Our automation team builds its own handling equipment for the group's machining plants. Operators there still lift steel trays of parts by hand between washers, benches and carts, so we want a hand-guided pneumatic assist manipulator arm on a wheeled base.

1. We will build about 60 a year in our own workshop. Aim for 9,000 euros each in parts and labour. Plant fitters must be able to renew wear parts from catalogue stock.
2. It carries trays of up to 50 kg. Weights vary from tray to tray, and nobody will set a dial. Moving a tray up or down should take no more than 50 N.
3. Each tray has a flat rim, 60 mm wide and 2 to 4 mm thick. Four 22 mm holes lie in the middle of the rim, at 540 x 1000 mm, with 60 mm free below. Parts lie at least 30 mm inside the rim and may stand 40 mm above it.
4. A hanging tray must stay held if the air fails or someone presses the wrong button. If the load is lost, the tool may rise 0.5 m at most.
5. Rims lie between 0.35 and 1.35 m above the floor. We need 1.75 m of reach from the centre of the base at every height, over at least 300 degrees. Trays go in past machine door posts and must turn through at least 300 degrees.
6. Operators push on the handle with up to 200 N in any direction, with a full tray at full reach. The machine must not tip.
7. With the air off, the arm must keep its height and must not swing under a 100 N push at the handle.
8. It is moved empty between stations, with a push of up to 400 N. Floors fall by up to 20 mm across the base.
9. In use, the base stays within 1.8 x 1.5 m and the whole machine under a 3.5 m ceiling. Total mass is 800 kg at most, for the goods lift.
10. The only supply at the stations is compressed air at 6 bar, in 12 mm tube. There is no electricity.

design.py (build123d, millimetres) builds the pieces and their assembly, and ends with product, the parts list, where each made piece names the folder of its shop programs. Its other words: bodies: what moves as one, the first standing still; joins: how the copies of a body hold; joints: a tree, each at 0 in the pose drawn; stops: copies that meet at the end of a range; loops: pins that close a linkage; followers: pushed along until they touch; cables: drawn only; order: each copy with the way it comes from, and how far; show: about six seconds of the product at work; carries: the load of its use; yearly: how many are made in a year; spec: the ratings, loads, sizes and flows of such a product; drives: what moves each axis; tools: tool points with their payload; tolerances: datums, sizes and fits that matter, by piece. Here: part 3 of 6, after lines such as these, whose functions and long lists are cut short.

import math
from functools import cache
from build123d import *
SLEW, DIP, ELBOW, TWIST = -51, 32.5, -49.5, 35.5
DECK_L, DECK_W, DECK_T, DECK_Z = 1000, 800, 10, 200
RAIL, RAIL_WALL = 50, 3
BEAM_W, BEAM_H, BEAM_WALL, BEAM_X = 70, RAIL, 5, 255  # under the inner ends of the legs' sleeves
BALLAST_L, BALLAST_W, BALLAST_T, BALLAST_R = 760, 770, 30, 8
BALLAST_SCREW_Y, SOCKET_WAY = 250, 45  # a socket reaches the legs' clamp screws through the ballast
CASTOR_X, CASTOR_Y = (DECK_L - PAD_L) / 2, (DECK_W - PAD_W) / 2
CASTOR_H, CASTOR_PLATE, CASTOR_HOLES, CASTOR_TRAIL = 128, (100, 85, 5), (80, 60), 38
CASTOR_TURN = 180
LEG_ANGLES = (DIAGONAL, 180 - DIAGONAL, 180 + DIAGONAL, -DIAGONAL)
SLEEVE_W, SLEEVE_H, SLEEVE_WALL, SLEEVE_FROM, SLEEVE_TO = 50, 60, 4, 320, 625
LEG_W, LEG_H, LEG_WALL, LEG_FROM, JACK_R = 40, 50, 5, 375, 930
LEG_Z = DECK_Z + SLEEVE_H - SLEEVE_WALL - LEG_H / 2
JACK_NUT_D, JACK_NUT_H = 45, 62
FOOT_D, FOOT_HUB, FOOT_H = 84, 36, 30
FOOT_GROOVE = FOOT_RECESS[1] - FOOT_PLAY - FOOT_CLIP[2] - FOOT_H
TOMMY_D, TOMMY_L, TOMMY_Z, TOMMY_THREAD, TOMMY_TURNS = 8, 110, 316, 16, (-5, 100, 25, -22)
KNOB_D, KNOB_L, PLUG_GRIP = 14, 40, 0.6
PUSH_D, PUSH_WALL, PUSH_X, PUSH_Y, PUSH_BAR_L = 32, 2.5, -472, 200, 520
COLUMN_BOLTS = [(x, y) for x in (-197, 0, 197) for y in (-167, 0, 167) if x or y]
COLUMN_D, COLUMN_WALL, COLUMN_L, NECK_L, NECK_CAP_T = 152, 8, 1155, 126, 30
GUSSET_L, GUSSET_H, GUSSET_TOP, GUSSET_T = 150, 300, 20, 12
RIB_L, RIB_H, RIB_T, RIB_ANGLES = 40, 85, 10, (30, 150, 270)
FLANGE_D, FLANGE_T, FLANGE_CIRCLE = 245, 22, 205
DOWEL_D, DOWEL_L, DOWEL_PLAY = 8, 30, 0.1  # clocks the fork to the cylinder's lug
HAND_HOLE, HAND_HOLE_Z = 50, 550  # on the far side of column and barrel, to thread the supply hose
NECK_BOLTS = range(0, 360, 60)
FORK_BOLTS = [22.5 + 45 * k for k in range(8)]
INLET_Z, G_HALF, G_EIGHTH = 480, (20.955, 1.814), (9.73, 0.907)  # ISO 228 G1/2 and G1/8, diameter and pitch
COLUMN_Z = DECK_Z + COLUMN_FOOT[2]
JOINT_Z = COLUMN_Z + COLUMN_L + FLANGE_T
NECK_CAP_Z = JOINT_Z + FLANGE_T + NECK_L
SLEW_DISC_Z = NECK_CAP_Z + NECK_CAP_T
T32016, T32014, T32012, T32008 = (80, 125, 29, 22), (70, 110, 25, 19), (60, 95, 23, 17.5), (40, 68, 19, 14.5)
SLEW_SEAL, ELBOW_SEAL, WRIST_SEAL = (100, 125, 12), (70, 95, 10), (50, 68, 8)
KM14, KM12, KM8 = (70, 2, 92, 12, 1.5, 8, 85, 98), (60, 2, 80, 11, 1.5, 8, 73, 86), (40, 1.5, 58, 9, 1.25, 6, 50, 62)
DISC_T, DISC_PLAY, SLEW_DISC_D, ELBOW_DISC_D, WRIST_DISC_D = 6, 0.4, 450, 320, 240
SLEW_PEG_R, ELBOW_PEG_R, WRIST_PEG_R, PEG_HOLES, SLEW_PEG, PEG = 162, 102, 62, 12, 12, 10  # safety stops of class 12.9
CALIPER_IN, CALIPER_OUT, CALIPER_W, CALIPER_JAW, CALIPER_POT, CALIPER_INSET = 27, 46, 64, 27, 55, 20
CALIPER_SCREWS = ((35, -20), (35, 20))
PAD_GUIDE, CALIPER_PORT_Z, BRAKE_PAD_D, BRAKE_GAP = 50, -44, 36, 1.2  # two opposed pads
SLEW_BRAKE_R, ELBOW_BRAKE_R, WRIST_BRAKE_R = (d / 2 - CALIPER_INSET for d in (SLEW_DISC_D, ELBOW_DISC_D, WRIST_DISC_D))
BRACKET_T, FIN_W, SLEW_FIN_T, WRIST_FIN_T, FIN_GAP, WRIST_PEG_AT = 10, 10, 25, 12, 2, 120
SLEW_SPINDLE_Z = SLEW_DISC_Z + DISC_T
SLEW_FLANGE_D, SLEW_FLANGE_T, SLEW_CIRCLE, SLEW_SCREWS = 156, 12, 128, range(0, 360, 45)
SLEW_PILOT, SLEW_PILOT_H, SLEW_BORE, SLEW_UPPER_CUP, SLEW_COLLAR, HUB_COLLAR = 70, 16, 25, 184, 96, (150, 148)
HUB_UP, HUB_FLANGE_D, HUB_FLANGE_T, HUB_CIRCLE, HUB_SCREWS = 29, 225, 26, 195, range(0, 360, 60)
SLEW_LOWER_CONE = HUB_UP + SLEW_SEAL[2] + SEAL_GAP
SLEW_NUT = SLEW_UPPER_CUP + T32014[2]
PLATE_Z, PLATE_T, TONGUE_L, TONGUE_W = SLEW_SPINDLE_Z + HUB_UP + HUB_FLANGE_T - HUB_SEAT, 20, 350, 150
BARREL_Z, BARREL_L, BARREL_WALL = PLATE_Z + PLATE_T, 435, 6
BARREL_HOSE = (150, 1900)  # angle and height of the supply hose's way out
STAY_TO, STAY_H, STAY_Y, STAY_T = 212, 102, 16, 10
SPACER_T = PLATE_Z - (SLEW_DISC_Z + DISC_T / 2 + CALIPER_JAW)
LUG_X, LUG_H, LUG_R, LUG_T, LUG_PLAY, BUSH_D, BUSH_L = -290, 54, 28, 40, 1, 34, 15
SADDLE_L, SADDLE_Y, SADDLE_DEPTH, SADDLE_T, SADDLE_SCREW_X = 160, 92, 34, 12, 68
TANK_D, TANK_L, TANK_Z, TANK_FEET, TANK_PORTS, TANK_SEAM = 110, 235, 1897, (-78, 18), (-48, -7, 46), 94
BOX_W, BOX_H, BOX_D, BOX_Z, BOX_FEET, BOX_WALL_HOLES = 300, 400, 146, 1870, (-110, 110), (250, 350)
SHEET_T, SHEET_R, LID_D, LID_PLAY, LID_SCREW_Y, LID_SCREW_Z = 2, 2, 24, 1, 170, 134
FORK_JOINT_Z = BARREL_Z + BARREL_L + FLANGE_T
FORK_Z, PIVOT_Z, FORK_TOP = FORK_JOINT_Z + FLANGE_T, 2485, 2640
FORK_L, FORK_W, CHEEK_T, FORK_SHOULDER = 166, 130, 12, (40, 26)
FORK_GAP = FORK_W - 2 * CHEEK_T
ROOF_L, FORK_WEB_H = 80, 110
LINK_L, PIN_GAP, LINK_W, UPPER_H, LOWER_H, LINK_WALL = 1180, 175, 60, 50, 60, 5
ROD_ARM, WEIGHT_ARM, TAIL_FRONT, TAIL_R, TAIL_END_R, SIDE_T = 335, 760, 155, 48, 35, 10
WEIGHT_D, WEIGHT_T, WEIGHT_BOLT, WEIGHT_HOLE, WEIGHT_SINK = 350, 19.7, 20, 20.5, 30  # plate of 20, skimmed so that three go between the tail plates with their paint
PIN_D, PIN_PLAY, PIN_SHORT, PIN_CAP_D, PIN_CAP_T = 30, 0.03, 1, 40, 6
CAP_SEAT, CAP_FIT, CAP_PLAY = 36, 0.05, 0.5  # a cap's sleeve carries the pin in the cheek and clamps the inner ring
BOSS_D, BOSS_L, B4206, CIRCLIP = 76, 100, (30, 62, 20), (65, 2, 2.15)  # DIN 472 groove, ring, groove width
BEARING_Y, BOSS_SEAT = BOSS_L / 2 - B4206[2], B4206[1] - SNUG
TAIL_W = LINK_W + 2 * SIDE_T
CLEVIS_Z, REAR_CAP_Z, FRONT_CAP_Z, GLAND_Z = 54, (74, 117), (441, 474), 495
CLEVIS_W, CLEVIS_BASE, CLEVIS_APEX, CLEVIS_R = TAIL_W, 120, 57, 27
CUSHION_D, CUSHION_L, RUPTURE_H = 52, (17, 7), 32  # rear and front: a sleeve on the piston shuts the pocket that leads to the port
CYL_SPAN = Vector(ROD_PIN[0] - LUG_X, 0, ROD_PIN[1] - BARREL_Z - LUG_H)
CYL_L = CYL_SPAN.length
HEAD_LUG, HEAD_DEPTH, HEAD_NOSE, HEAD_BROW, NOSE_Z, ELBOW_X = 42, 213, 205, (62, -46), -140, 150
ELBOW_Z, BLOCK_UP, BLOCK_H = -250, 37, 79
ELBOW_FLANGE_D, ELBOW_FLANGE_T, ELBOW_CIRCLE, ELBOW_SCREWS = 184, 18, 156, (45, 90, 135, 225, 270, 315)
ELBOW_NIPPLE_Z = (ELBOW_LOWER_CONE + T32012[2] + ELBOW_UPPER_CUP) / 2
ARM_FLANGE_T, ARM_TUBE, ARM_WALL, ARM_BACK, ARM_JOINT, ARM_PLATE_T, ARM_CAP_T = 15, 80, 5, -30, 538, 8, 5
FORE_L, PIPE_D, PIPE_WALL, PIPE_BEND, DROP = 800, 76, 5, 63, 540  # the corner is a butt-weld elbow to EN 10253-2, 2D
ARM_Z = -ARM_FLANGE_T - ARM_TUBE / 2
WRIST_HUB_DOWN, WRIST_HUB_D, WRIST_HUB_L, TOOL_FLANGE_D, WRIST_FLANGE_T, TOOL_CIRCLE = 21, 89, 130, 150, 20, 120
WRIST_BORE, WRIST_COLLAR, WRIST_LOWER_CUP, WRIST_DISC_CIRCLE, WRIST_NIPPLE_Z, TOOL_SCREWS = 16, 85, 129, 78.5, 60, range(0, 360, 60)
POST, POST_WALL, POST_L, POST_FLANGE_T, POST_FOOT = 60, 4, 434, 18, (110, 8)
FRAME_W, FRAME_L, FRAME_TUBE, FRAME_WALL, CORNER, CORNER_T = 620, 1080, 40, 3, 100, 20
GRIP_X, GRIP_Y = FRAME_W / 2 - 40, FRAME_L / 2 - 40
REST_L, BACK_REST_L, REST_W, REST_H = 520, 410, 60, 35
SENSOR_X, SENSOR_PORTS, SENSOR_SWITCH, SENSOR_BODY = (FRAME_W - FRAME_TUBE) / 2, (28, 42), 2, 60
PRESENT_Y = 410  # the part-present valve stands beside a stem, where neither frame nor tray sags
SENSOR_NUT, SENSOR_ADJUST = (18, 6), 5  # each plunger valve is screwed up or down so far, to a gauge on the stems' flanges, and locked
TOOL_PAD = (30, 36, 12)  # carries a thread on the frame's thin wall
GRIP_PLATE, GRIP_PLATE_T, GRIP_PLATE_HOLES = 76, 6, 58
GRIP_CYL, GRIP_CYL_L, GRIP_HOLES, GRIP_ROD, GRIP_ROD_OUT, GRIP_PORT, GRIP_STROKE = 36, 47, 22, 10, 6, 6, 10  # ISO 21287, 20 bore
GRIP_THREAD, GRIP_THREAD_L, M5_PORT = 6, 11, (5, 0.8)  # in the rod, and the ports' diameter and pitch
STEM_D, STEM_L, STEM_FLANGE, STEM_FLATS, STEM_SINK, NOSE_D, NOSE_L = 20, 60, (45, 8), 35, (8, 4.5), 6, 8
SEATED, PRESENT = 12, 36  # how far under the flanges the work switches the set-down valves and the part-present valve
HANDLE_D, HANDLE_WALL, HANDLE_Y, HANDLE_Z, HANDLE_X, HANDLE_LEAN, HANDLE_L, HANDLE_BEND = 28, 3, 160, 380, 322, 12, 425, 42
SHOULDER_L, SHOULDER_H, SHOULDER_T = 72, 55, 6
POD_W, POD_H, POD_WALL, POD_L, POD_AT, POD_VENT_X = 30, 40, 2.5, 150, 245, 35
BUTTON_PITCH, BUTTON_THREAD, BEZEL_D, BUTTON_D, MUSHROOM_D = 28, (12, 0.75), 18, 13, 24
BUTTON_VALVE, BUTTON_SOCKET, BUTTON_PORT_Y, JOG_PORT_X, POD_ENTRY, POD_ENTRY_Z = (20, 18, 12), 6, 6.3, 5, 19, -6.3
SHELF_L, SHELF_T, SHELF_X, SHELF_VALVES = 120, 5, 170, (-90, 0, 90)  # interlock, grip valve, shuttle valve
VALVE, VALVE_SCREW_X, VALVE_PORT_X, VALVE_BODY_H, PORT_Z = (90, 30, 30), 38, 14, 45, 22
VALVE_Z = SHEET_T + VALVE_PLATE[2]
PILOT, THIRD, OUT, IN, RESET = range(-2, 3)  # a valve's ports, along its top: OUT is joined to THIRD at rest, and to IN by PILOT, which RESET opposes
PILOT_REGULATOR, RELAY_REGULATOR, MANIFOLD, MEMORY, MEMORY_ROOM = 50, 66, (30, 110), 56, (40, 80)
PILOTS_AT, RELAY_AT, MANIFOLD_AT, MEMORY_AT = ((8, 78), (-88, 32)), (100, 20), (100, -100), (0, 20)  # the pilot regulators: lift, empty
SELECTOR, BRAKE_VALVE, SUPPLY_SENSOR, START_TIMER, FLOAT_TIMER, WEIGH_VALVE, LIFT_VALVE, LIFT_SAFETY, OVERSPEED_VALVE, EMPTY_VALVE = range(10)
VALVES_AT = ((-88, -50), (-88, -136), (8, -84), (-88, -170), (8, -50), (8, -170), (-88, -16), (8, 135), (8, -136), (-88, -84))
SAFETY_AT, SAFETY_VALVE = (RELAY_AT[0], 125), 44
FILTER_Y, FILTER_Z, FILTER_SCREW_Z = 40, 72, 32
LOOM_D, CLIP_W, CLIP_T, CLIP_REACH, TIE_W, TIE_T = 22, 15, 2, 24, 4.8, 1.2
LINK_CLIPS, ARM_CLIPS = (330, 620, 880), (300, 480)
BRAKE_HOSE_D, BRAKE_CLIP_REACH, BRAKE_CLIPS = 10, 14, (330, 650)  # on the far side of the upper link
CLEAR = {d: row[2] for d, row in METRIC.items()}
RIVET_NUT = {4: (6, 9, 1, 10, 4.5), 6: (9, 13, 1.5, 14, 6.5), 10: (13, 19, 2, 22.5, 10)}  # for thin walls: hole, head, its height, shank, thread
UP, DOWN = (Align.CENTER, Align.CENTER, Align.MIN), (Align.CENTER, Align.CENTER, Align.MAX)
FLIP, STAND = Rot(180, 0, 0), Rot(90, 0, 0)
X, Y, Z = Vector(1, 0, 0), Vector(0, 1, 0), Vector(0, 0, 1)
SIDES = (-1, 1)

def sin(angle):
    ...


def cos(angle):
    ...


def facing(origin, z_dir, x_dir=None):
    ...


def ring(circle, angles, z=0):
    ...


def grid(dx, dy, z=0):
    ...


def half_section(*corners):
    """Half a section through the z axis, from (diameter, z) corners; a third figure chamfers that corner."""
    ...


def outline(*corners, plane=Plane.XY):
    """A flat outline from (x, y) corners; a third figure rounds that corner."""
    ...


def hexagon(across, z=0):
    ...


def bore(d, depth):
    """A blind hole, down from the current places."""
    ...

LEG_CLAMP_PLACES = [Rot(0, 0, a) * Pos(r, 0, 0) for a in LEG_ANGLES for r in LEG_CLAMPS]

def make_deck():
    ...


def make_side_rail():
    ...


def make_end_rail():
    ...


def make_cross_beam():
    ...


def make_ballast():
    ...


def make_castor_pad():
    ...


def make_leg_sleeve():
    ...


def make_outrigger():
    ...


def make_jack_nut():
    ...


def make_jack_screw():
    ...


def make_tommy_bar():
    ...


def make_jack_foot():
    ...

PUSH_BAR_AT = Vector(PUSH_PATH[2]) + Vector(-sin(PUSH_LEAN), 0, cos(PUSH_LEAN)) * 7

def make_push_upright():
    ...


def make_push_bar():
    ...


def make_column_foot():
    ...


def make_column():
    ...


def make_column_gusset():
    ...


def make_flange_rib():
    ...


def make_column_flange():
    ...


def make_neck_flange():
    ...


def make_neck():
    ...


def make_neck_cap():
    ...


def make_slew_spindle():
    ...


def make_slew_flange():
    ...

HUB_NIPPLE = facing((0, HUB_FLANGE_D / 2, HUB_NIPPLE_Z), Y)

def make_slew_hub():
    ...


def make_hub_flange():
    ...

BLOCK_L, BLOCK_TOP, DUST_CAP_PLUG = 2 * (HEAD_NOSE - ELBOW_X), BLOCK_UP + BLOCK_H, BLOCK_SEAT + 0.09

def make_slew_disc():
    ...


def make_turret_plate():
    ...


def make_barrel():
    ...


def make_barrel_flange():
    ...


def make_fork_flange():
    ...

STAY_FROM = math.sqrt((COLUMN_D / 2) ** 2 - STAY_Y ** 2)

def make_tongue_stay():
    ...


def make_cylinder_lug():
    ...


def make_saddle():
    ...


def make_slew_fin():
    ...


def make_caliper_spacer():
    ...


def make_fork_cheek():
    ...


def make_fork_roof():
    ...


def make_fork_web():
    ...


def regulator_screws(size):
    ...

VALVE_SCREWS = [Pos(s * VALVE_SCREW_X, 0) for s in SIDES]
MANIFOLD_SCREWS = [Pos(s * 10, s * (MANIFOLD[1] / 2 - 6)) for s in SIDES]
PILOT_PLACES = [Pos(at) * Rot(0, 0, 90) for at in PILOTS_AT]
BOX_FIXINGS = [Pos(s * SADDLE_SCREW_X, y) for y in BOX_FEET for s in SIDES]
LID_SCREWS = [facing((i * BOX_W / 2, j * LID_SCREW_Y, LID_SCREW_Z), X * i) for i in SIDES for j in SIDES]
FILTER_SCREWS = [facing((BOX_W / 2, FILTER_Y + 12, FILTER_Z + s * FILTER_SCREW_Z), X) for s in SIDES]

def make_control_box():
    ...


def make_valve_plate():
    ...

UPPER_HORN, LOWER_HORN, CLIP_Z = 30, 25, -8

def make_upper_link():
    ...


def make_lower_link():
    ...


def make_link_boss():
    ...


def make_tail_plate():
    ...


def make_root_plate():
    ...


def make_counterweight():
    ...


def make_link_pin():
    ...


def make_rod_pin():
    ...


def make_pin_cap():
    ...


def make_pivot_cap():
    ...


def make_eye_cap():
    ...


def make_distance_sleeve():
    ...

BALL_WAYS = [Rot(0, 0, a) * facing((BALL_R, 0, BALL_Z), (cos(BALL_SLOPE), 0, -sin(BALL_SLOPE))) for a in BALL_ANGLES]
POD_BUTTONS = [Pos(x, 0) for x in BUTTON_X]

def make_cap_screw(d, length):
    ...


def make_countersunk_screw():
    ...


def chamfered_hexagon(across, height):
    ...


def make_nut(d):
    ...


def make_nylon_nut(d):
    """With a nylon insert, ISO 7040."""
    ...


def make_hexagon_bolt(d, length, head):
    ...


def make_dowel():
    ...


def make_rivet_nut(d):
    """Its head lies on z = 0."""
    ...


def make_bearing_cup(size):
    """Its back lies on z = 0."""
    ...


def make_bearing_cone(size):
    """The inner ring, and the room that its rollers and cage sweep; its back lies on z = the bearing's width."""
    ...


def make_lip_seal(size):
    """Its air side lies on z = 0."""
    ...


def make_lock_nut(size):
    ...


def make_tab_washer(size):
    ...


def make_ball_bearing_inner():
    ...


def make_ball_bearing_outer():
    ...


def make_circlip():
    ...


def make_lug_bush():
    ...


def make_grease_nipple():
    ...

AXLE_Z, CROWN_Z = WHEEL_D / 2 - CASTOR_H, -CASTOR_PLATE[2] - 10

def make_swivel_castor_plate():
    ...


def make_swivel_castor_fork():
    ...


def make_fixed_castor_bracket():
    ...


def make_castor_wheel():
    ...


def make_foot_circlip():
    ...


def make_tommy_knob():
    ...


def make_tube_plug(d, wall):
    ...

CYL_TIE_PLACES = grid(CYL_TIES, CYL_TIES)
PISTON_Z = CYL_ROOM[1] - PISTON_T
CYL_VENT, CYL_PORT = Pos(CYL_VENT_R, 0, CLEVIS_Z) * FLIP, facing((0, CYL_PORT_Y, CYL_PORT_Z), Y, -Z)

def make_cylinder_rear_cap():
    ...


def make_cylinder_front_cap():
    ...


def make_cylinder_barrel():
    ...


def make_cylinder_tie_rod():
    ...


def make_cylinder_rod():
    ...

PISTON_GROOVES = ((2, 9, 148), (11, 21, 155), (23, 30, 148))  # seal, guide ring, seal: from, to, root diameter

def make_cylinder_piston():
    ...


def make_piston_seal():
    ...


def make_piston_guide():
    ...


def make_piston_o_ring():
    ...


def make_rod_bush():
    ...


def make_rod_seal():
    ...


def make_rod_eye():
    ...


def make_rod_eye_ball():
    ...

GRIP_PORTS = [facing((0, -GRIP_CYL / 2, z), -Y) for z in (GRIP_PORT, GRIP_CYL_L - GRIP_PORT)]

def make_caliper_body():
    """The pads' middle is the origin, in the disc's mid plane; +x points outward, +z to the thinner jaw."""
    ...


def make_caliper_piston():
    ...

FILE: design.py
def make_gripper_cylinder():
    cap = 2 * GRIP_PORT
    with BuildPart() as body:
        for z, side, height in ((0, GRIP_CYL, cap), (cap, GRIP_CYL - 0.6, GRIP_CYL_L - 2 * cap), (GRIP_CYL_L - cap, GRIP_CYL, cap)):  # cap, barrel, cap
            with BuildSketch(Plane.XY.offset(z)):
                RectangleRounded(side, side, 4)
            extrude(amount=height)
        with Locations(*[Rot(0, 0, a) * Pos(GRIP_CYL / 2 - 2, 0, cap) for a in (0, 90, 180)]):  # sensor grooves
            Box(5, 5.2, GRIP_CYL_L - 2 * cap, align=UP, mode=Mode.SUBTRACT)
        with Locations(*grid(GRIP_HOLES, GRIP_HOLES)):
            Hole(4.3 / 2)
        with Locations(*GRIP_PORTS):
            bore(M5_PORT[0], 5.5)
        with Locations((0, 0, GRIP_CYL_L)):
            bore(GRIP_ROD + 0.2, GRIP_CYL_L - cap)
    return body.part


def make_gripper_rod():
    top = GRIP_CYL_L + GRIP_ROD_OUT
    with BuildPart() as rod:
        revolve(half_section((0, 2 * GRIP_PORT + 0.5), (GRIP_ROD, 2 * GRIP_PORT + 0.5), (GRIP_ROD, top, 0.5), (0, top)), axis=Axis.Z)
        with Locations((0, 0, top)):
            bore(GRIP_THREAD, GRIP_THREAD_L)
    return rod.part


SENSOR_THREAD = (SENSOR_NUT[1] + SENSOR_ADJUST, -TOOL_PAD[2] - SENSOR_ADJUST)


def plunger_valve(gap):
    """It switches when the work is that far under the stems' flanges. The underside of its pad is z = 0."""
    tip, (shoulder, end) = CORNER_T + GRIP_PLATE_T + GRIP_CYL_L + STEM_FLANGE[1] - TOOL_PAD[2] + gap + SENSOR_SWITCH, SENSOR_THREAD
    with BuildPart() as valve:
        revolve(half_section((0, end), (12, end, 0.5), (12, shoulder), (14, shoulder), (14, SENSOR_BODY, 1), (7, SENSOR_BODY), (7, tip, 2), (0, tip)), axis=Axis.Z)
        extrude(hexagon(17, shoulder), amount=8)
        with Locations(*[facing((7, 0, z), X) for z in SENSOR_PORTS]):
            bore(6.2, 9)
    return valve.part


def make_part_valve():
    return plunger_valve(PRESENT)


def make_set_down_valve():
    return plunger_valve(SEATED)


def make_sensor_nut():
    with BuildPart() as nut:
        add(chamfered_hexagon(*SENSOR_NUT))
        Hole(12 / 2)
    return nut.part


Y_FITTING = (38, 12)  # length, and diameter of each socket


def make_y_fitting():
    """One tube enters at the origin, and two leave along z."""
    length, d = Y_FITTING
    with BuildPart() as fitting:
        Cylinder(d / 2, length / 2, align=UP)
        with BuildSketch(Plane.XY.offset(length / 2 - 4)):
            SlotCenterToCenter(d, d + 0.4)
        extrude(amount=length / 2 + 4)
        with Locations(FLIP, *[Pos(s * d / 2, 0, length) for s in SIDES]):
            bore(6.2, 14)
    return fitting.part


TANK_Y = 5 + TANK_D / 2


def make_reservoir():
    """Its feet lie on y = 0, its axis toward -y of them."""
    with BuildPart() as tank:
        with Locations((0, -TANK_Y, 0)):
            Cylinder(TANK_D / 2, TANK_L)
        fillet(tank.edges().filter_by(GeomType.CIRCLE), 20)
        with Locations(*[(0, -TANK_Y, s * TANK_SEAM) for s in SIDES]):  # the welds of its dished ends
            Cylinder(TANK_D / 2 + 1, 4)
        with Locations(*[(0, -3, z) for z in TANK_FEET]):
            Box(SADDLE_L, 6, 24)
        with Locations(*[facing((0, -TANK_Y - TANK_D / 2 - 4, z), -Y) for z in TANK_PORTS]):  # plugged ports
            Cylinder(12, 12, align=DOWN)
            add(chamfered_hexagon(15, 6))
        with Locations(*TANK_MOUTHS):
            Cylinder(15, 18, align=DOWN)
        with BuildPart(mode=Mode.SUBTRACT) as room:
            with Locations((0, -TANK_Y, 0)):
                Cylinder(TANK_D / 2 - 3, TANK_L - 6)
            fillet(room.edges().filter_by(GeomType.CIRCLE), 17)
        with Locations(*TANK_MOUTHS):
            bore(G_HALF[0], 20)
        with Locations(*[facing((s * SADDLE_SCREW_X, 0, z), Y) for s in SIDES for z in TANK_FEET]):
            bore(CLEAR[6], 6)
    return tank.part


TANK_MOUTHS = [facing((0, -TANK_Y, TANK_L / 2 + 12), Z, -X), facing((-TANK_D / 2 - 10, -TANK_Y, 78), -X, Y), facing((0, -TANK_Y, -TANK_L / 2 - 12), -Z, X)]  # in, out, drain
SMALL_ELBOW, LARGE_ELBOW = (G_EIGHTH[0], 6, 13, 6, 14, 21), (G_HALF[0], 11, 24, 12, 24, 32)  # thread, its length, hexagon, tube, height, reach
GRIP_ELBOW = (M5_PORT[0], 4, 13, 6, 12, 20)


@cache
def make_elbow_fitting(size):
    thread, length, across, tube, height, reach = size
    body = tube / 2 + 3.4
    with BuildPart() as fitting:
        Cylinder(thread / 2, length, align=DOWN)
        extrude(hexagon(across), amount=0.35 * height)
        Cylinder(body, height + body + 1, align=UP)
        chamfer(fitting.edges().group_by(Axis.Z)[-1], 2)
        with Locations(facing((0, 0, height), X)):
            Cylinder(body - 0.4, reach, align=UP)
        with Locations(facing((reach, 0, height), X)):
            bore(tube + 0.2, reach + 1)
        with Locations((0, 0, height)):
            bore(min(0.7 * tube, thread / 2), height + length)
    return fitting.part


def ball_valve(lever, passage):
    with BuildPart() as valve:
        Cylinder(G_HALF[0] / 2, 10.5, align=DOWN)
        add(chamfered_hexagon(25, 37.5))
        with Locations(facing((0, 0, 14), Y)):
            Cylinder(4, 26, align=UP)
        with Locations((0, 26, 14)):
            Box(*lever)
        with Locations(Pos(0, 0, 37.5), Pos(0, 0, -10.5) * FLIP):
            bore(12.2, passage)
    return valve.part


def make_inlet_valve():
    return ball_valve((8, 8, 26), 25)  # open


def make_drain_valve():
    return ball_valve((26, 8, 8), 18)  # shut


def make_silencer():
    with BuildPart() as silencer:
        revolve(half_section((12, -10), (G_HALF[0], -10, 1), (G_HALF[0], 0), (20, 0), (20, 7), (14, 22), (0, 22), (0, 8), (12, 8)), axis=Axis.Z)
        extrude(hexagon(24), amount=6)
    return silencer.part


def make_small_silencer():
    with BuildPart() as silencer:
        Cylinder(M5_PORT[0] / 2, 4, align=DOWN)
        add(chamfered_hexagon(8, 4))
    return silencer.part


def make_blocking_valve():
    with BuildPart() as valve:
        add(make_elbow_fitting(LARGE_ELBOW))
        Cylinder(12, 46, align=UP)
        with Locations(facing((LARGE_ELBOW[5], 0, LARGE_ELBOW[4]), X)):
            bore(LARGE_ELBOW[3] + 0.2, LARGE_ELBOW[5])
        with Locations((0, 0, LARGE_ELBOW[4])):
            bore(8, LARGE_ELBOW[4] + 1)
        with Locations(facing((12, 0, 40), X)):
            bore(6.2, 10)  # pilot
    return valve.part


GAUGE_PORTS = [facing((0, s * 13.5, 12), Y * s, X) for s in (1, -1)]  # to fill and bleed, and to sense: both on the cylinder's side of the poppet


def make_rupture_valve():
    with BuildPart() as valve:
        Cylinder(G_HALF[0] / 2, 12, align=DOWN)
        add(chamfered_hexagon(27, RUPTURE_H))
        with Locations((0, 0, RUPTURE_H)):
            bore(G_HALF[0], 12)
            bore(10, RUPTURE_H + 12)
        with Locations(*GAUGE_PORTS):
            bore(G_EIGHTH[0], 7)
            bore(4, 13.5)
    return valve.part


def make_safety_valve():
    with BuildPart() as valve:
        Box(SAFETY_VALVE, SAFETY_VALVE, VALVE_BODY_H, align=UP)
        extrude(hexagon(22, VALVE_BODY_H), amount=8)
        revolve(half_section((0, VALVE_BODY_H), (20, VALVE_BODY_H), (20, 88, 2), (0, 88)), axis=Axis.Z)
        with Locations(*regulator_screws(SAFETY_VALVE)):
            Hole(CLEAR[4] / 2)
        with Locations(facing((0, 0, PORT_Z), Y)):
            Hole(6.1)
        with Locations(facing((0, 0, 62), X)):
            Hole(4)  # it blows off here
    return valve.part


def regulator(size, tube):
    with BuildPart() as unit:
        with BuildSketch():
            RectangleRounded(size, size, 4)
        extrude(amount=VALVE_BODY_H)
        revolve(half_section((0, VALVE_BODY_H), (size - 10, VALVE_BODY_H), (size - 14, 66), (26, 70), (26, 74), (32, 74), (32, 94, 3), (0, 94)), axis=Axis.Z)
        with Locations(*regulator_screws(size)):
            Hole(CLEAR[4] / 2)
        with Locations(*[facing((0, s * size / 2, PORT_Z), Y * s) for s in SIDES]):
            bore(tube + 0.2, 16)
        with Locations(facing((-size / 2, 0, PORT_Z), -X)):
            bore(6.2, 12)
    return unit.part


def make_pilot_regulator():
    return regulator(PILOT_REGULATOR, 6)


def make_relay_regulator():
    return regulator(RELAY_REGULATOR, 12)


MANIFOLD_PORTS = (-24, -8, 8, 24)


def make_manifold():
    with BuildPart() as block:
        Box(*MANIFOLD, VALVE_BODY_H, align=UP)
        with Locations(*MANIFOLD_SCREWS):
            Hole(CLEAR[4] / 2)
        with Locations(facing((0, 0, PORT_Z), Y)):
            Hole(6.1)
        with Locations(*[(0, y, VALVE_BODY_H) for y in MANIFOLD_PORTS]):
            bore(6.2, VALVE_BODY_H - PORT_Z)
    return block.part


def valve_block(large=(), small=()):
    """With those ports for tube 6 and for tube 4."""
    with BuildPart() as valve:
        Box(*VALVE, align=UP)
        chamfer(valve.edges().filter_by(Axis.X), 2)
        with Locations(*VALVE_SCREWS):
            Hole(CLEAR[4] / 2)
        for k in (*large, *small):
            with Locations((k * VALVE_PORT_X, 0, VALVE[2])):
                bore(6.2 if k in large else 4.2, 12)
    return valve.part


def make_pilot_valve():
    return valve_block((THIRD, OUT, IN), (PILOT,))


def make_grip_valve():
    return valve_block((PILOT, THIRD, OUT, IN, RESET))


def make_two_way_valve():
    return valve_block((OUT, IN), (PILOT,))


def make_differential_valve():
    return valve_block(small=(PILOT, THIRD, OUT, IN, RESET))


def make_shuttle_valve():
    return valve_block(small=(THIRD, OUT, IN))


def make_lift_safety_valve():
    with BuildPart() as valve:
        add(valve_block((THIRD, IN)))
        with Locations((0, 0, VALVE[2])):
            Cylinder(7, 18, align=UP)  # its spring
        with Locations(facing((0, 0, VALVE[2] + 5), Y)):
            Hole(2.5)  # it blows off here
    return valve.part


def make_memory_volume():
    (d, length), wall = MEMORY_ROOM, 3
    with BuildPart() as volume:
        Box(MEMORY, MEMORY, VALVE_BODY_H, align=UP)
        revolve(half_section((0, VALVE_BODY_H), (d + 4, VALVE_BODY_H), (d + 4, length + 2 * wall, 2), (0, length + 2 * wall)), axis=Axis.Z)
        with Locations((0, 0, wall + length)):
            bore(d, length)
        with Locations(*regulator_screws(MEMORY)):
            Hole(CLEAR[4] / 2)
        for side, way_in in zip(SIDES, (1, 4)):  # the orifice is at the inlet
            with Locations(facing((side * MEMORY / 2, 0, PORT_Z), X * side)):
                bore(6.2, 7)
                bore(way_in, MEMORY / 2)
    return volume.part


def make_filter_regulator():
    """Its bracket lies on z = 0, +y is up, and the air passes along x."""
    with BuildPart() as unit:
        with Locations((0, 12, 0)):
            Box(2 * FILTER_SCREW_Z + 14, 24, 4, align=UP)
        with Locations((0, 0, 4)):
            Box(52, 48, 52, align=UP)
        revolve(outline((0, -135), (6, -135), (6, -120), (18, -112), (22, -24), (20, -24), (20, 50), (16, 52), (16, 76), (0, 76), plane=Plane.XY.offset(30)), axis=Axis((0, 0, 30), Y))
        with Locations((0, 0, 56)):
            Cylinder(21, 20, align=UP)  # gauge
        with Locations(*[facing((s * 26, -10, 30), X * s) for s in SIDES]):
            bore(12.2, 18)
        with Locations(*[(s * FILTER_SCREW_Z, 12) for s in SIDES]):
            Hole(CLEAR[4] / 2, 4)
    return unit.part


def button_valve(*ways):
    """ways: where along it each pair of ports lies."""
    with BuildPart() as valve:
        Box(*BUTTON_VALVE, align=DOWN)
        bore(BUTTON_THREAD[0], BUTTON_SOCKET)
        with Locations(*[Pos(x, s * BUTTON_PORT_Y, -BUTTON_VALVE[2]) * FLIP for x in ways for s in SIDES]):
            bore(4.2, 5)  # in and out, toward the cover
    return valve.part


def make_button_valve():
    return button_valve(0)


def make_jog_valve():
    return button_valve(-JOG_PORT_X, JOG_PORT_X)


BUTTON_STUD = POD_WALL + BUTTON_SOCKET - 1


def button(*head):
    with BuildPart() as part:
        revolve(half_section((0, -BUTTON_STUD), (BUTTON_THREAD[0], -BUTTON_STUD, 0.5), (BUTTON_THREAD[0], 0), (BEZEL_D, 0), (BEZEL_D, 4, 1), (BUTTON_D, 4), *head), axis=Axis.Z)
    return part.part


def make_push_button():
    return button((BUTTON_D, 8, 1), (0, 8))


def make_stop_button():
    return button((BUTTON_D, 8), (MUSHROOM_D, 8), (MUSHROOM_D, 14, 2.5), (0, 14))


@cache
def make_grommet(size):
    hole, inside = size
    with BuildPart() as grommet:
        revolve(half_section((inside, 2), (hole + 5, 2, 1), (hole + 5, 0), (hole, 0), (hole, -SHEET_T), (hole + 1.6, -SHEET_T), (hole - 1, -SHEET_T - 3), (inside, -SHEET_T - 3)), axis=Axis.Z)
    return grommet.part


def hand_hole_plug(inside):
    hole, deep = HAND_HOLE + PLUG_GRIP, COLUMN_WALL + 5
    with BuildPart() as plug:
        revolve(half_section((inside, 2), (hole + 5, 2, 0.5), (hole + 5, 0), (hole, 0), (hole, -deep, 1), (hole - 8, -deep), (hole - 8, -2), (inside, -2)), axis=Axis.Z)
    return plug.part


def make_hose_bush():
    return hand_hole_plug(17)


def make_column_plug():
    return hand_hole_plug(0)


def make_hose_clip(d, reach):
    """Its screw is the z axis; the hose runs along x."""
    with BuildPart() as clip:
        with BuildSketch(Plane.YZ):
            with Locations((reach, d / 2 + CLIP_T)):
                Circle(d / 2 + CLIP_T)
            with Locations((reach / 2 - 3, CLIP_T / 2)):
                Rectangle(reach + 6, CLIP_T)
            with Locations((reach, d / 2 + CLIP_T)):
                Circle(d / 2 + 0.3, mode=Mode.SUBTRACT)
        extrude(amount=CLIP_W / 2, both=True)
        Hole(CLEAR[5] / 2, 2 * CLIP_T)
    return clip.part


@cache
def make_cable_tie(w, h, corner, bundle, high):
    """Drawn round a tube of w x h and a bundle on its +y side."""
    with BuildPart() as tie:
        for grow, mode in ((TIE_T, Mode.ADD), (0, Mode.SUBTRACT)):
            a, b, c = w / 2 + grow, h / 2 + grow, bundle / 2 + grow
            extrude(outline((-a, -b, corner + grow), (a, -b, corner + grow), (a, b, corner + grow), (c, b + high, 2), (-c, b + high, 2), (-a, b, corner + grow)),
                    amount=TIE_W / 2, both=True, mode=mode)
        with Locations((0, h / 2 + high + 3, 0)):
            Box(7, 5, 8)
    return tie.part


def make_round_tie():
    big, small, apart = PIPE_D / 2, LOOM_D / 2 + 1, PIPE_D / 2 + LOOM_D / 2 + 1
    lean = (big - small) / apart
    rise = math.sqrt(1 - lean ** 2)
    with BuildPart() as tie:
        for grow, mode in ((TIE_T, Mode.ADD), (0, Mode.SUBTRACT)):
            a, b = big + grow, small + grow
            with BuildSketch():
                Circle(a)
                with Locations((apart, 0)):
                    Circle(b)
                Polygon((a * lean, -a * rise), (apart + b * lean, -b * rise), (apart + b * lean, b * rise), (a * lean, a * rise), align=None)
            extrude(amount=TIE_W / 2, both=True, mode=mode)
    return tie.part


# ---------------------------------------------------------------- where the links stand
WORLD = Location()
LEGS = [Rot(0, 0, a) for a in LEG_ANGLES]
JACKS = [Pos(JACK_R * cos(a), JACK_R * sin(a)) * Rot(0, 0, turn) for a, turn in zip(LEG_ANGLES, TOMMY_TURNS)]
SWIVELS = [Pos(-CASTOR_X, s * CASTOR_Y, CASTOR_H) for s in SIDES]
FIXED = [Pos(CASTOR_X, s * CASTOR_Y, CASTOR_H) for s in SIDES]

FORKS = [p * Rot(0, 0, CASTOR_TURN) for p in SWIVELS]
WHEELS = [p * Pos(-CASTOR_TRAIL, 0, AXLE_Z) * STAND for p in FORKS] + [p * Pos(0, 0, AXLE_Z) * STAND for p in FIXED]
SPINDLE = Pos(0, 0, SLEW_SPINDLE_Z)
TURRET = Rot(0, 0, SLEW)
HUB = TURRET * SPINDLE * Pos(0, 0, HUB_UP)
UPPER = TURRET * Pos(0, 0, PIVOT_Z) * Rot(0, DIP, 0)
LOWER = TURRET * Pos(0, 0, PIVOT_Z - PIN_GAP) * Rot(0, DIP, 0)
HEAD = UPPER * Pos(LINK_L, 0, 0) * Rot(0, -DIP, 0)
BLOCK = HEAD * Pos(ELBOW_X, 0, ELBOW_Z)
FORE = BLOCK * Rot(0, 0, ELBOW)
ARM = FORE * Pos(0, 0, ARM_Z)
WRIST = ARM * Pos(FORE_L, 0, -DROP) * FLIP
TWISTED = ARM * Pos(FORE_L, 0, -DROP) * Rot(0, 0, TWIST) * FLIP
WRIST_HUB = TWISTED * Pos(0, 0, WRIST_HUB_DOWN)
POST_TOP = WRIST_HUB * Pos(0, 0, WRIST_HUB_L)
TOOL = POST_TOP * Pos(0, 0, POST_FLANGE_T + POST_L + POST_FOOT[1]) * FLIP
CYL = TURRET * facing((LUG_X, 0, BARREL_Z + LUG_H), CYL_SPAN, Y.cross(CYL_SPAN))
PIVOTS = [p * Pos(x, 0, 0) * STAND for p in (UPPER, LOWER) for x in (0, LINK_L)]  # upper root, upper tip, lower root, lower tip
EYE, CLEVIS, WEIGHT = UPPER * Pos(-ROD_ARM, 0, 0) * STAND, CYL * STAND, UPPER * Pos(-WEIGHT_ARM, 0, 0) * STAND
PINS = [(p, FORK_W) for p in PIVOTS] + [(CLEVIS, CLEVIS_W), (EYE, TAIL_W)]
BOTH = (WORLD, FLIP)
PIN_CAPS = [p * side * Pos(0, 0, span / 2 + CAP_PLAY * (p is not CLEVIS)) for p, span in PINS for side in BOTH]
BEARINGS = [p * side * Pos(0, 0, BEARING_Y) for p in PIVOTS for side in BOTH]
CALIPERS = [TURRET * Rot(0, 0, 180) * Pos(SLEW_BRAKE_R, 0, SLEW_DISC_Z + DISC_T / 2),
            BLOCK * Rot(0, 0, 90) * Pos(ELBOW_BRAKE_R, 0, ELBOW_FLANGE_T + DISC_T / 2) * FLIP,
            WRIST * Pos(WRIST_BRAKE_R, 0, WRIST_HUB_DOWN - DISC_T / 2) * FLIP]
BRAKE_PISTONS = [p * side for p in CALIPERS for side in BOTH]
CALIPER_ELBOWS = [p * facing((CALIPER_OUT, 0, CALIPER_PORT_Z), X, Y * s) for p, s in zip(CALIPERS, (-1, 1, 1))]
PEGS = [Pos(SLEW_PEG_R, 0, SLEW_SPINDLE_Z), FORE * Pos(ELBOW_PEG_R, 0, ELBOW_FLANGE_T + DISC_T), WRIST_HUB * FLIP * Rot(0, 0, WRIST_PEG_AT) * Pos(WRIST_PEG_R, 0, DISC_T)]
NIPPLES = [HUB * HUB_NIPPLE, BLOCK * facing((BLOCK_L / 2, 0, ELBOW_NIPPLE_Z), X), WRIST_HUB * facing((0, -WRIST_HUB_D / 2, WRIST_NIPPLE_Z), -Y)]
INLET = facing((0, COLUMN_D / 2, COLUMN_Z + INLET_Z), Y, -X)
OUTLET = TURRET * Rot(0, 0, BARREL_HOSE[0]) * facing((COLUMN_D / 2, 0, BARREL_HOSE[1]), X)
TANK = TURRET * Pos(0, -SADDLE_Y, TANK_Z)
BOX = TURRET * facing((0, SADDLE_Y, BOX_Z), Y, -X)
INSIDE = BOX * Pos(0, 0, VALVE_Z)
VALVES = [INSIDE * Pos(at) for at in VALVES_AT]
FILTER = BOX * facing((BOX_W / 2 + RIVET_NUT[4][2], FILTER_Y, FILTER_Z), X, -Z)
RUPTURE = CYL * CYL_PORT
BLOCKER, BLEED, SENSE = (RUPTURE * p for p in (Pos(0, 0, RUPTURE_H), *GAUGE_PORTS))
COLUMN_PLUG = facing((0, COLUMN_D / 2, COLUMN_Z + HAND_HOLE_Z), Y)
CORNERS = ((1, 1, 0), (-1, 1, 90), (-1, -1, 180), (1, -1, 270))
GRIPPERS = [TOOL * Pos(i * GRIP_X, j * GRIP_Y, -FRAME_TUBE - CORNER_T - GRIP_PLATE_T) * Rot(0, 0, 90 + 90 * j) * FLIP for i, j, _ in CORNERS]
GRIPPER_ELBOWS = [p * facing((0, -GRIP_CYL / 2, GRIP_CYL_L - GRIP_PORT), -Y, X * i * j) for p, (i, j, _) in zip(GRIPPERS, CORNERS)]
STEMS = [p * Pos(0, 0, GRIP_CYL_L) for p in GRIPPERS]
BALLS = [p * way for p in STEMS for way in BALL_WAYS]
SENSORS_AT = ((-SENSOR_X, 0), (SENSOR_X, 0), (-SENSOR_X, PRESENT_Y))  # set down on either side, part present
SENSOR_SIDES = (1, 1, -1)  # which way along y their ports face
SENSORS = [TOOL * facing((*at, -FRAME_TUBE - TOOL_PAD[2]), -Z, Y * side) for at, side in zip(SENSORS_AT, SENSOR_SIDES)]
CLAMP = TOOL * facing((0, 0, HANDLE_Z), X, Y)
HANDLE = TOOL * Pos(0, 0, HANDLE_Z)
GRIP = HANDLE * Pos(HANDLE_X, 0, 0) * Rot(0, 90 - HANDLE_LEAN, 0)
SHOULDER = HANDLE * Pos(HANDLE_X - HANDLE_D / 2 * (1 - sin(HANDLE_LEAN)) / cos(HANDLE_LEAN), SHOULDER_T / 2, -HANDLE_D / 2)
POD_Y = HANDLE_Y - (HANDLE_D + POD_W) / 2
PODS = [GRIP * Pos(POD_AT, s * POD_Y) * Rot(0, 0, 90 + 90 * s) for s in SIDES]
BUTTONS = [GRIP * Pos(POD_AT, s * POD_Y, POD_H / 2) * p for s in SIDES for p in POD_BUTTONS]  # lower, release, start, stop; lift, release, grip, brake
SHELF = HANDLE * Pos(SHELF_X, 0, -HANDLE_D / 2 - SHELF_T)
CLIPS = [LOWER * facing((x, LINK_W / 2, CLIP_Z), Y, -X) for x in LINK_CLIPS] + [ARM * facing((x, ARM_TUBE / 2, CLIP_Z), Y, -X) for x in ARM_CLIPS]
SMALL_CLIPS = [UPPER * facing((x, LINK_W / 2, CLIP_Z), Y, -X) for x in BRAKE_CLIPS]
DROP_LOOM, DROP_TIE_Z, POST_TIES_Z, LINK_TIE_X = 65, -420, (130, 275), 985
RAIL_X, RAIL_Y = (FRAME_W - FRAME_TUBE) / 2, (FRAME_L - FRAME_TUBE) / 2
FRAME_TIES = ([facing((x, y, -FRAME_TUBE / 2), Y, -X) for x, y in ((-RAIL_X, -370), (-RAIL_X, -150), (-RAIL_X, 120), (-RAIL_X, 330), (RAIL_X, -340), (RAIL_X, -150), (RAIL_X, 250), (0, -150), (0, -340))]
              + [facing((x, -RAIL_Y, -FRAME_TUBE / 2), X, Y) for x in (-95, 50, 170)])
FORKED = [facing((-122, 8 - RAIL_Y, Y_FITTING[1] / 2 + 0.2), -X, Y), facing((190, 0, Y_FITTING[1] / 2 + 0.2), X, Y)]  # each feeds two grippers

if __name__ == "__main__":
    screw = make_cap_screw
    bearing_inner, bearing_outer = make_ball_bearing_inner(), make_ball_bearing_outer()

    def many(part, places):
        return [place * part for place in places]

    def upright(frame, y, t):
        """A plate of that thickness, standing in the frame's xz plane on each side, its inner face y from the middle."""
        return [frame * Pos(0, near, 0) * STAND for near in (-y, y + t)]

    def radial(angle, r, z, t, turn=WORLD):
        return Rot(0, 0, angle) * Pos(r, 0, z) * turn * Pos(0, t / 2, 0) * STAND

    rail_z, frame_z = DECK_Z - DECK_T - RAIL / 2, -FRAME_TUBE / 2
    rest_z, guide_y = -FRAME_TUBE - RIVET_NUT[6][2] - REST_H, FRAME_L / 2 + TOOL_PAD[2]
    beam_z = DECK_Z - DECK_T - BEAM_H
    ballast_z = beam_z - RIVET_NUT[10][2] - BALLAST_T
    assembly = Compound(children=[
        Pos(0, 0, DECK_Z - DECK_T) * make_deck(),  # Deck-1
        *many(make_side_rail(), [Rot(0, 0, a) * Pos(0, (DECK_W - RAIL) / 2, rail_z) for a in (0, 180)]),  # Side rail
        *many(make_end_rail(), [Rot(0, 0, a) * Pos(0, (DECK_L - RAIL) / 2, rail_z) for a in (90, 270)]),  # End rail
        *many(make_cross_beam(), [Pos(s * BEAM_X, 0, DECK_Z - DECK_T - BEAM_H / 2) * Rot(0, 0, 90) for s in SIDES]),  # Cross beam
        *many(make_castor_pad(), SWIVELS + FIXED),  # Castor pad
        *many(make_leg_sleeve(), [p * Pos(0, 0, DECK_Z + SLEEVE_H / 2) for p in LEGS]),  # Leg sleeve
        *many(make_push_upright(), [Pos(PUSH_X, s * PUSH_Y, DECK_Z) for s in SIDES]),  # Push upright
        Pos(PUSH_X, 0, DECK_Z) * Pos(PUSH_BAR_AT) * STAND * make_push_bar(),  # Push bar-1
        *many(make_tube_plug(PUSH_D, PUSH_WALL), [Pos(PUSH_X, 0, DECK_Z) * Pos(PUSH_BAR_AT) * STAND * side * Pos(0, 0, PUSH_BAR_L / 2) for side in BOTH]),  # Bar plug
        Pos(0, 0, ballast_z) * make_ballast(),  # Ballast-1
        *many(make_rivet_nut(10), [p * FLIP for p in grid(2 * BEAM_X, 2 * BALLAST_SCREW_Y, beam_z)]),  # Ballast rivet nut
        *many(screw(10, 55), [p * FLIP for p in grid(2 * BEAM_X, 2 * BALLAST_SCREW_Y, ballast_z)]),  # Ballast screw
        *many(make_swivel_castor_plate(), SWIVELS),  # Swivel castor plate
        *many(make_swivel_castor_fork(), FORKS),  # Swivel castor fork
        *many(make_castor_wheel(), WHEELS[:2]),  # Swivel castor wheel
        *many(make_fixed_castor_bracket(), FIXED),  # Fixed castor bracket
        *many(make_castor_wheel(), WHEELS[2:]),  # Fixed castor wheel
        *many(screw(8, 16), [c * p * FLIP for c in SWIVELS + FIXED for p in grid(*CASTOR_HOLES, -CASTOR_PLATE[2])]),  # Castor screw
        *many(make_outrigger(), [p * Pos(0, 0, LEG_Z) for p in LEGS]),  # Outrigger
        *many(make_hexagon_bolt(10, 30, 6.4), [p * Pos(0, 0, LEG_Z - LEG_H / 2 - 30) * FLIP for p in LEG_CLAMP_PLACES]),  # Outrigger screw
        *many(make_nut(10), [p * Pos(0, 0, DECK_Z - DECK_T) * FLIP for p in LEG_CLAMP_PLACES]),  # Outrigger lock nut
        *many(make_jack_nut(), [p * Pos(0, 0, LEG_Z - JACK_NUT_H / 2) for p in JACKS]),  # Jack nut
        *many(make_jack_screw(), [p * Pos(0, 0, FOOT_H) for p in JACKS]),  # Jack screw
        *many(make_tommy_bar(), [p * facing((0, 0, TOMMY_Z), X) for p in JACKS]),  # Tommy bar
        *many(make_tommy_knob(), [p * facing((s * (TOMMY_L / 2 - TOMMY_THREAD + 2), 0, TOMMY_Z), X * s) for p in JACKS for s in SIDES]),  # Tommy knob
        *many(make_jack_foot(), JACKS),  # Jack foot
        *many(make_foot_circlip(), [p * Pos(0, 0, FOOT_H + FOOT_GROOVE) for p in JACKS]),  # Foot circlip
        Pos(0, 0, DECK_Z) * make_column_foot(),  # Column foot-1
        Pos(0, 0, COLUMN_Z) * make_column(),  # Column-1
        *many(make_column_gusset(), [radial(a, COLUMN_D / 2, COLUMN_Z, GUSSET_T) for a in LEG_ANGLES]),  # Column gusset
        Pos(0, 0, JOINT_Z) * FLIP * make_column_flange(),  # Column flange-1
        *many(make_flange_rib(), [radial(a, COLUMN_D / 2, JOINT_Z + s * FLANGE_T, RIB_T, turn) for s, turn in ((-1, FLIP), (1, WORLD)) for a in RIB_ANGLES]),  # Flange rib
        *many(screw(16, 50), [Pos(x, y, COLUMN_Z) for x, y in COLUMN_BOLTS]),  # Column screw
        *many(make_nut(16), [Pos(x, y, DECK_Z - DECK_T) * FLIP for x, y in COLUMN_BOLTS]),  # Column nut
        INLET * make_inlet_valve(),  # Inlet valve-1
        COLUMN_PLUG * make_column_plug(),  # Column plug-1
        Pos(0, 0, JOINT_Z) * make_neck_flange(),  # Neck flange-1
        Pos(0, 0, JOINT_Z + FLANGE_T) * make_neck(),  # Neck-1
        Pos(0, 0, NECK_CAP_Z) * make_neck_cap(),  # Neck cap-1
        *many(screw(14, 60), ring(FLANGE_CIRCLE, NECK_BOLTS, JOINT_Z + FLANGE_T)),  # Neck screw
        *many(make_nut(14), [p * FLIP for p in ring(FLANGE_CIRCLE, NECK_BOLTS, JOINT_Z - FLANGE_T)]),  # Neck nut
        Pos(0, 0, SLEW_DISC_Z) * make_slew_disc(),  # Slew disc-1
        SPINDLE * make_slew_spindle(),  # Slew spindle-1
        SPINDLE * make_slew_flange(),  # Slew flange-1
        *many(screw(12, 35), [SPINDLE * p for p in ring(SLEW_CIRCLE, SLEW_SCREWS, SLEW_FLANGE_T)]),  # Spindle screw
        HUB * make_slew_hub(),  # Slew hub-1
        HUB * make_hub_flange(),  # Hub flange-1
        HUB * make_lip_seal(SLEW_SEAL),  # Slew seal-1
        SPINDLE * Pos(0, 0, SLEW_LOWER_CONE + T32016[2]) * FLIP * make_bearing_cup(T32016),  # Slew lower bearing cup-1
        SPINDLE * Pos(0, 0, SLEW_LOWER_CONE + T32016[2]) * FLIP * make_bearing_cone(T32016),  # Slew lower bearing cone-1
        SPINDLE * Pos(0, 0, SLEW_UPPER_CUP) * make_bearing_cup(T32014),  # Slew upper bearing cup-1
        SPINDLE * Pos(0, 0, SLEW_UPPER_CUP) * make_bearing_cone(T32014),  # Slew upper bearing cone-1
        SPINDLE * Pos(0, 0, SLEW_NUT) * make_tab_washer(KM14),  # Slew tab washer-1
        SPINDLE * Pos(0, 0, SLEW_NUT + KM14[4]) * make_lock_nut(KM14),  # Slew lock nut-1
        *many(make_grease_nipple(), NIPPLES),  # Grease nipple
        PEGS[0] * screw(SLEW_PEG, 25),  # Slew peg-1
        PEGS[0] * Pos(0, 0, -DISC_T) * FLIP * make_nylon_nut(SLEW_PEG),  # Slew peg nut-1
        *many(screw(PEG, 20), PEGS[1:]),  # Stop peg
        *many(make_nylon_nut(PEG), [p * Pos(0, 0, -DISC_T) * FLIP for p in PEGS[1:]]),  # Peg nut
        TURRET * Pos(0, 0, PLATE_Z) * make_turret_plate(),  # Turret plate-1
        TURRET * Pos(0, 0, BARREL_Z) * make_barrel(),  # Barrel-1
        TURRET * Pos(0, 0, FORK_JOINT_Z) * FLIP * make_barrel_flange(),  # Barrel flange-1
        *many(make_tongue_stay(), upright(TURRET * Rot(0, 0, 180) * Pos(STAY_FROM, 0, BARREL_Z), STAY_Y, STAY_T)),  # Tongue stay
        TURRET * Pos(LUG_X, LUG_T / 2, BARREL_Z + LUG_H) * STAND * make_cylinder_lug(),  # Cylinder lug-1
        *many(make_lug_bush(), [CLEVIS * side * Pos(0, 0, LUG_T / 2 - BUSH_L) for side in BOTH]),  # Lug bush
        *many(make_saddle(), [TURRET * Pos(0, 0, BOX_Z + z) for z in BOX_FEET] + [TURRET * Rot(0, 0, 180) * Pos(0, 0, TANK_Z + z) for z in TANK_FEET]),  # Saddle
        TURRET * facing((-SLEW_PEG_R - SLEW_FIN_T / 2, 0, PLATE_Z), X, Y) * make_slew_fin(),  # Slew fin-1
        *many(screw(12, 40), [TURRET * p for p in ring(HUB_CIRCLE, HUB_SCREWS, BARREL_Z)]),  # Turret screw
        CALIPERS[0] * Pos(0, 0, CALIPER_JAW) * make_caliper_spacer(),  # Caliper spacer-1
        *many(make_caliper_body(), CALIPERS),  # Brake caliper
        *many(make_caliper_piston(), BRAKE_PISTONS),  # Brake piston
        *many(make_elbow_fitting(SMALL_ELBOW), CALIPER_ELBOWS),  # Small fitting
        *many(screw(8, 60), [CALIPERS[0] * Pos(x, y, CALIPER_JAW + SPACER_T + PLATE_T) for x, y in CALIPER_SCREWS]),  # Long caliper screw
        *many(screw(8, 20), [p * Pos(x, y, BRACKET_T) for p in (CALIPERS[1] * FLIP * Pos(0, 0, CALIPER_POT), CALIPERS[2] * Pos(0, 0, CALIPER_JAW)) for x, y in CALIPER_SCREWS]),  # Caliper screw
        TURRET * Pos(0, FLANGE_CIRCLE / 2, FORK_JOINT_Z - 0.6 * DOWEL_L) * make_dowel(),  # Fork dowel-1
        TURRET * Pos(0, 0, FORK_JOINT_Z) * make_fork_flange(),  # Fork flange-1
        *many(make_fork_cheek(), upright(TURRET * Pos(0, 0, PIVOT_Z), FORK_GAP / 2, CHEEK_T)),  # Fork cheek
        TURRET * Pos(0, 0, FORK_TOP - CHEEK_T - 6) * make_fork_roof(),  # Fork roof-1
        TURRET * facing((-CHEEK_T / 2, 0, FORK_Z + FORK_WEB_H / 2), X, Y) * make_fork_web(),  # Fork web-1
        *many(screw(12, 60), [TURRET * p for p in ring(FLANGE_CIRCLE, FORK_BOLTS, FORK_Z)]),  # Fork screw
        *many(make_nut(12), [TURRET * p * FLIP for p in ring(FLANGE_CIRCLE, FORK_BOLTS, FORK_JOINT_Z - FLANGE_T)]),  # Fork nut
        UPPER * make_upper_link(),  # Upper link-1
        LOWER * make_lower_link(),  # Lower link-1
        *many(make_link_boss(), PIVOTS),  # Link boss
        *many(make_tail_plate(), upright(UPPER, LINK_W / 2, SIDE_T)),  # Tail plate
        *many(make_root_plate(), upright(LOWER, LINK_W / 2, SIDE_T)),  # Root plate
        *many(make_circlip(), [p * Pos(0, 0, -CIRCLIP[1]) for p in BEARINGS]),  # Circlip
        *many(bearing_outer, BEARINGS),  # Link bearing outer
        *many(bearing_inner, BEARINGS),  # Link bearing inner
        *many(make_distance_sleeve(), PIVOTS),  # Distance sleeve
        *many(make_link_pin(), PIVOTS),  # Link pin
        *many(make_rod_pin(), [EYE, CLEVIS]),  # Rod pin
        *many(make_pivot_cap(), PIN_CAPS[:8]),  # Pivot cap
        *many(make_pin_cap(), PIN_CAPS[8:10]),  # Pin cap
        *many(make_eye_cap(), PIN_CAPS[10:]),  # Eye cap
        *many(make_countersunk_screw(), [p * Pos(0, 0, PIN_CAP_T) for p in PIN_CAPS]),  # Pin screw
        *many(make_counterweight(), [WEIGHT * Pos(0, 0, (k - 1.5) * WEIGHT_T) for k in range(3)]),  # Counterweight
        WEIGHT * Pos(0, 0, TAIL_W / 2) * make_hexagon_bolt(WEIGHT_BOLT, 110, 12.5),  # Weight bolt-1
        WEIGHT * FLIP * Pos(0, 0, TAIL_W / 2) * make_nylon_nut(WEIGHT_BOLT),  # Weight nut-1
        CYL * make_cylinder_barrel(),  # Cylinder barrel-1
        CYL * make_cylinder_rear_cap(),  # Cylinder rear cap-1
        CYL * make_cylinder_front_cap(),  # Cylinder front cap-1
        *many(make_cylinder_tie_rod(), [CYL * p for p in CYL_TIE_PLACES]),  # Cylinder tie rod
        CYL * Pos(0, 0, FRONT_CAP_Z[1]) * make_rod_bush(),  # Cylinder rod bush-1
        CYL * Pos(0, 0, GLAND_Z - 9) * make_rod_seal(),  # Cylinder rod seal-1
        CYL * make_cylinder_rod(),  # Cylinder rod-1
        CYL * Pos(0, 0, PISTON_Z) * make_cylinder_piston(),  # Cylinder piston-1
        *many(make_piston_seal(), [CYL * Pos(0, 0, PISTON_Z + PISTON_GROOVES[0][1]) * FLIP, CYL * Pos(0, 0, PISTON_Z + PISTON_GROOVES[2][0])]),  # Piston seal
        CYL * Pos(0, 0, PISTON_Z + PISTON_GROOVES[1][0]) * make_piston_guide(),  # Piston guide ring-1
        CYL * Pos(0, 0, PISTON_Z + 16.5) * make_piston_o_ring(),  # Piston static seal-1
        CYL * Pos(0, 0, CYL_L) * make_rod_eye(),  # Rod eye-1
        UPPER * Pos(-ROD_ARM, 0, 0) * make_rod_eye_ball(),  # Rod eye ball-1
        RUPTURE * make_rupture_valve(),  # Rupture valve-1
        BLEED * make_elbow_fitting(SMALL_ELBOW),  # Bleed fitting-1
        SENSE * make_elbow_fitting(SMALL_ELBOW),  # Sense fitting-1
        BLOCKER * make_blocking_valve(),  # Blocking valve-1
        CYL * CYL_VENT * make_silencer(),  # Silencer-1
        OUTLET * make_hose_bush(),  # Hose bush-1
        TANK * make_reservoir(),  # Reservoir-1
        TANK * TANK_MOUTHS[0] * make_elbow_fitting(LARGE_ELBOW),  # Check valve-1
        TANK * TANK_MOUTHS[1] * make_elbow_fitting(LARGE_ELBOW),  # Large fitting-1
        TANK * TANK_MOUTHS[2] * make_drain_valve(),  # Drain valve-1
        *many(screw(6, 16), [TANK * facing((s * SADDLE_SCREW_X, -6, z), -Y) for z in TANK_FEET for s in SIDES]),  # Reservoir screw
        BOX * make_control_box(),  # Control box-1
        *many(make_rivet_nut(4), [BOX * p for p in LID_SCREWS + FILTER_SCREWS]),  # Box rivet nut
        BOX * Pos(0, 0, SHEET_T) * make_valve_plate(),  # Valve plate-1
        *many(screw(6, 16), [INSIDE * p for p in BOX_FIXINGS]),  # Box screw
        *many(make_pilot_regulator(), [INSIDE * p for p in PILOT_PLACES]),  # Pilot regulator
        INSIDE * Pos(RELAY_AT) * make_relay_regulator(),  # Relay regulator-1
        INSIDE * Pos(MANIFOLD_AT) * make_manifold(),  # Manifold-1
        INSIDE * Pos(SAFETY_AT) * make_safety_valve(),  # Safety valve-1
        INSIDE * Pos(MEMORY_AT) * make_memory_volume(),  # Memory volume-1
        *many(make_pilot_valve(), [VALVES[SELECTOR], VALVES[BRAKE_VALVE], SHELF * Pos(0, SHELF_VALVES[0], SHELF_T)]),  # Pilot valve
        VALVES[SUPPLY_SENSOR] * make_pilot_valve(),  # Supply sensor-1
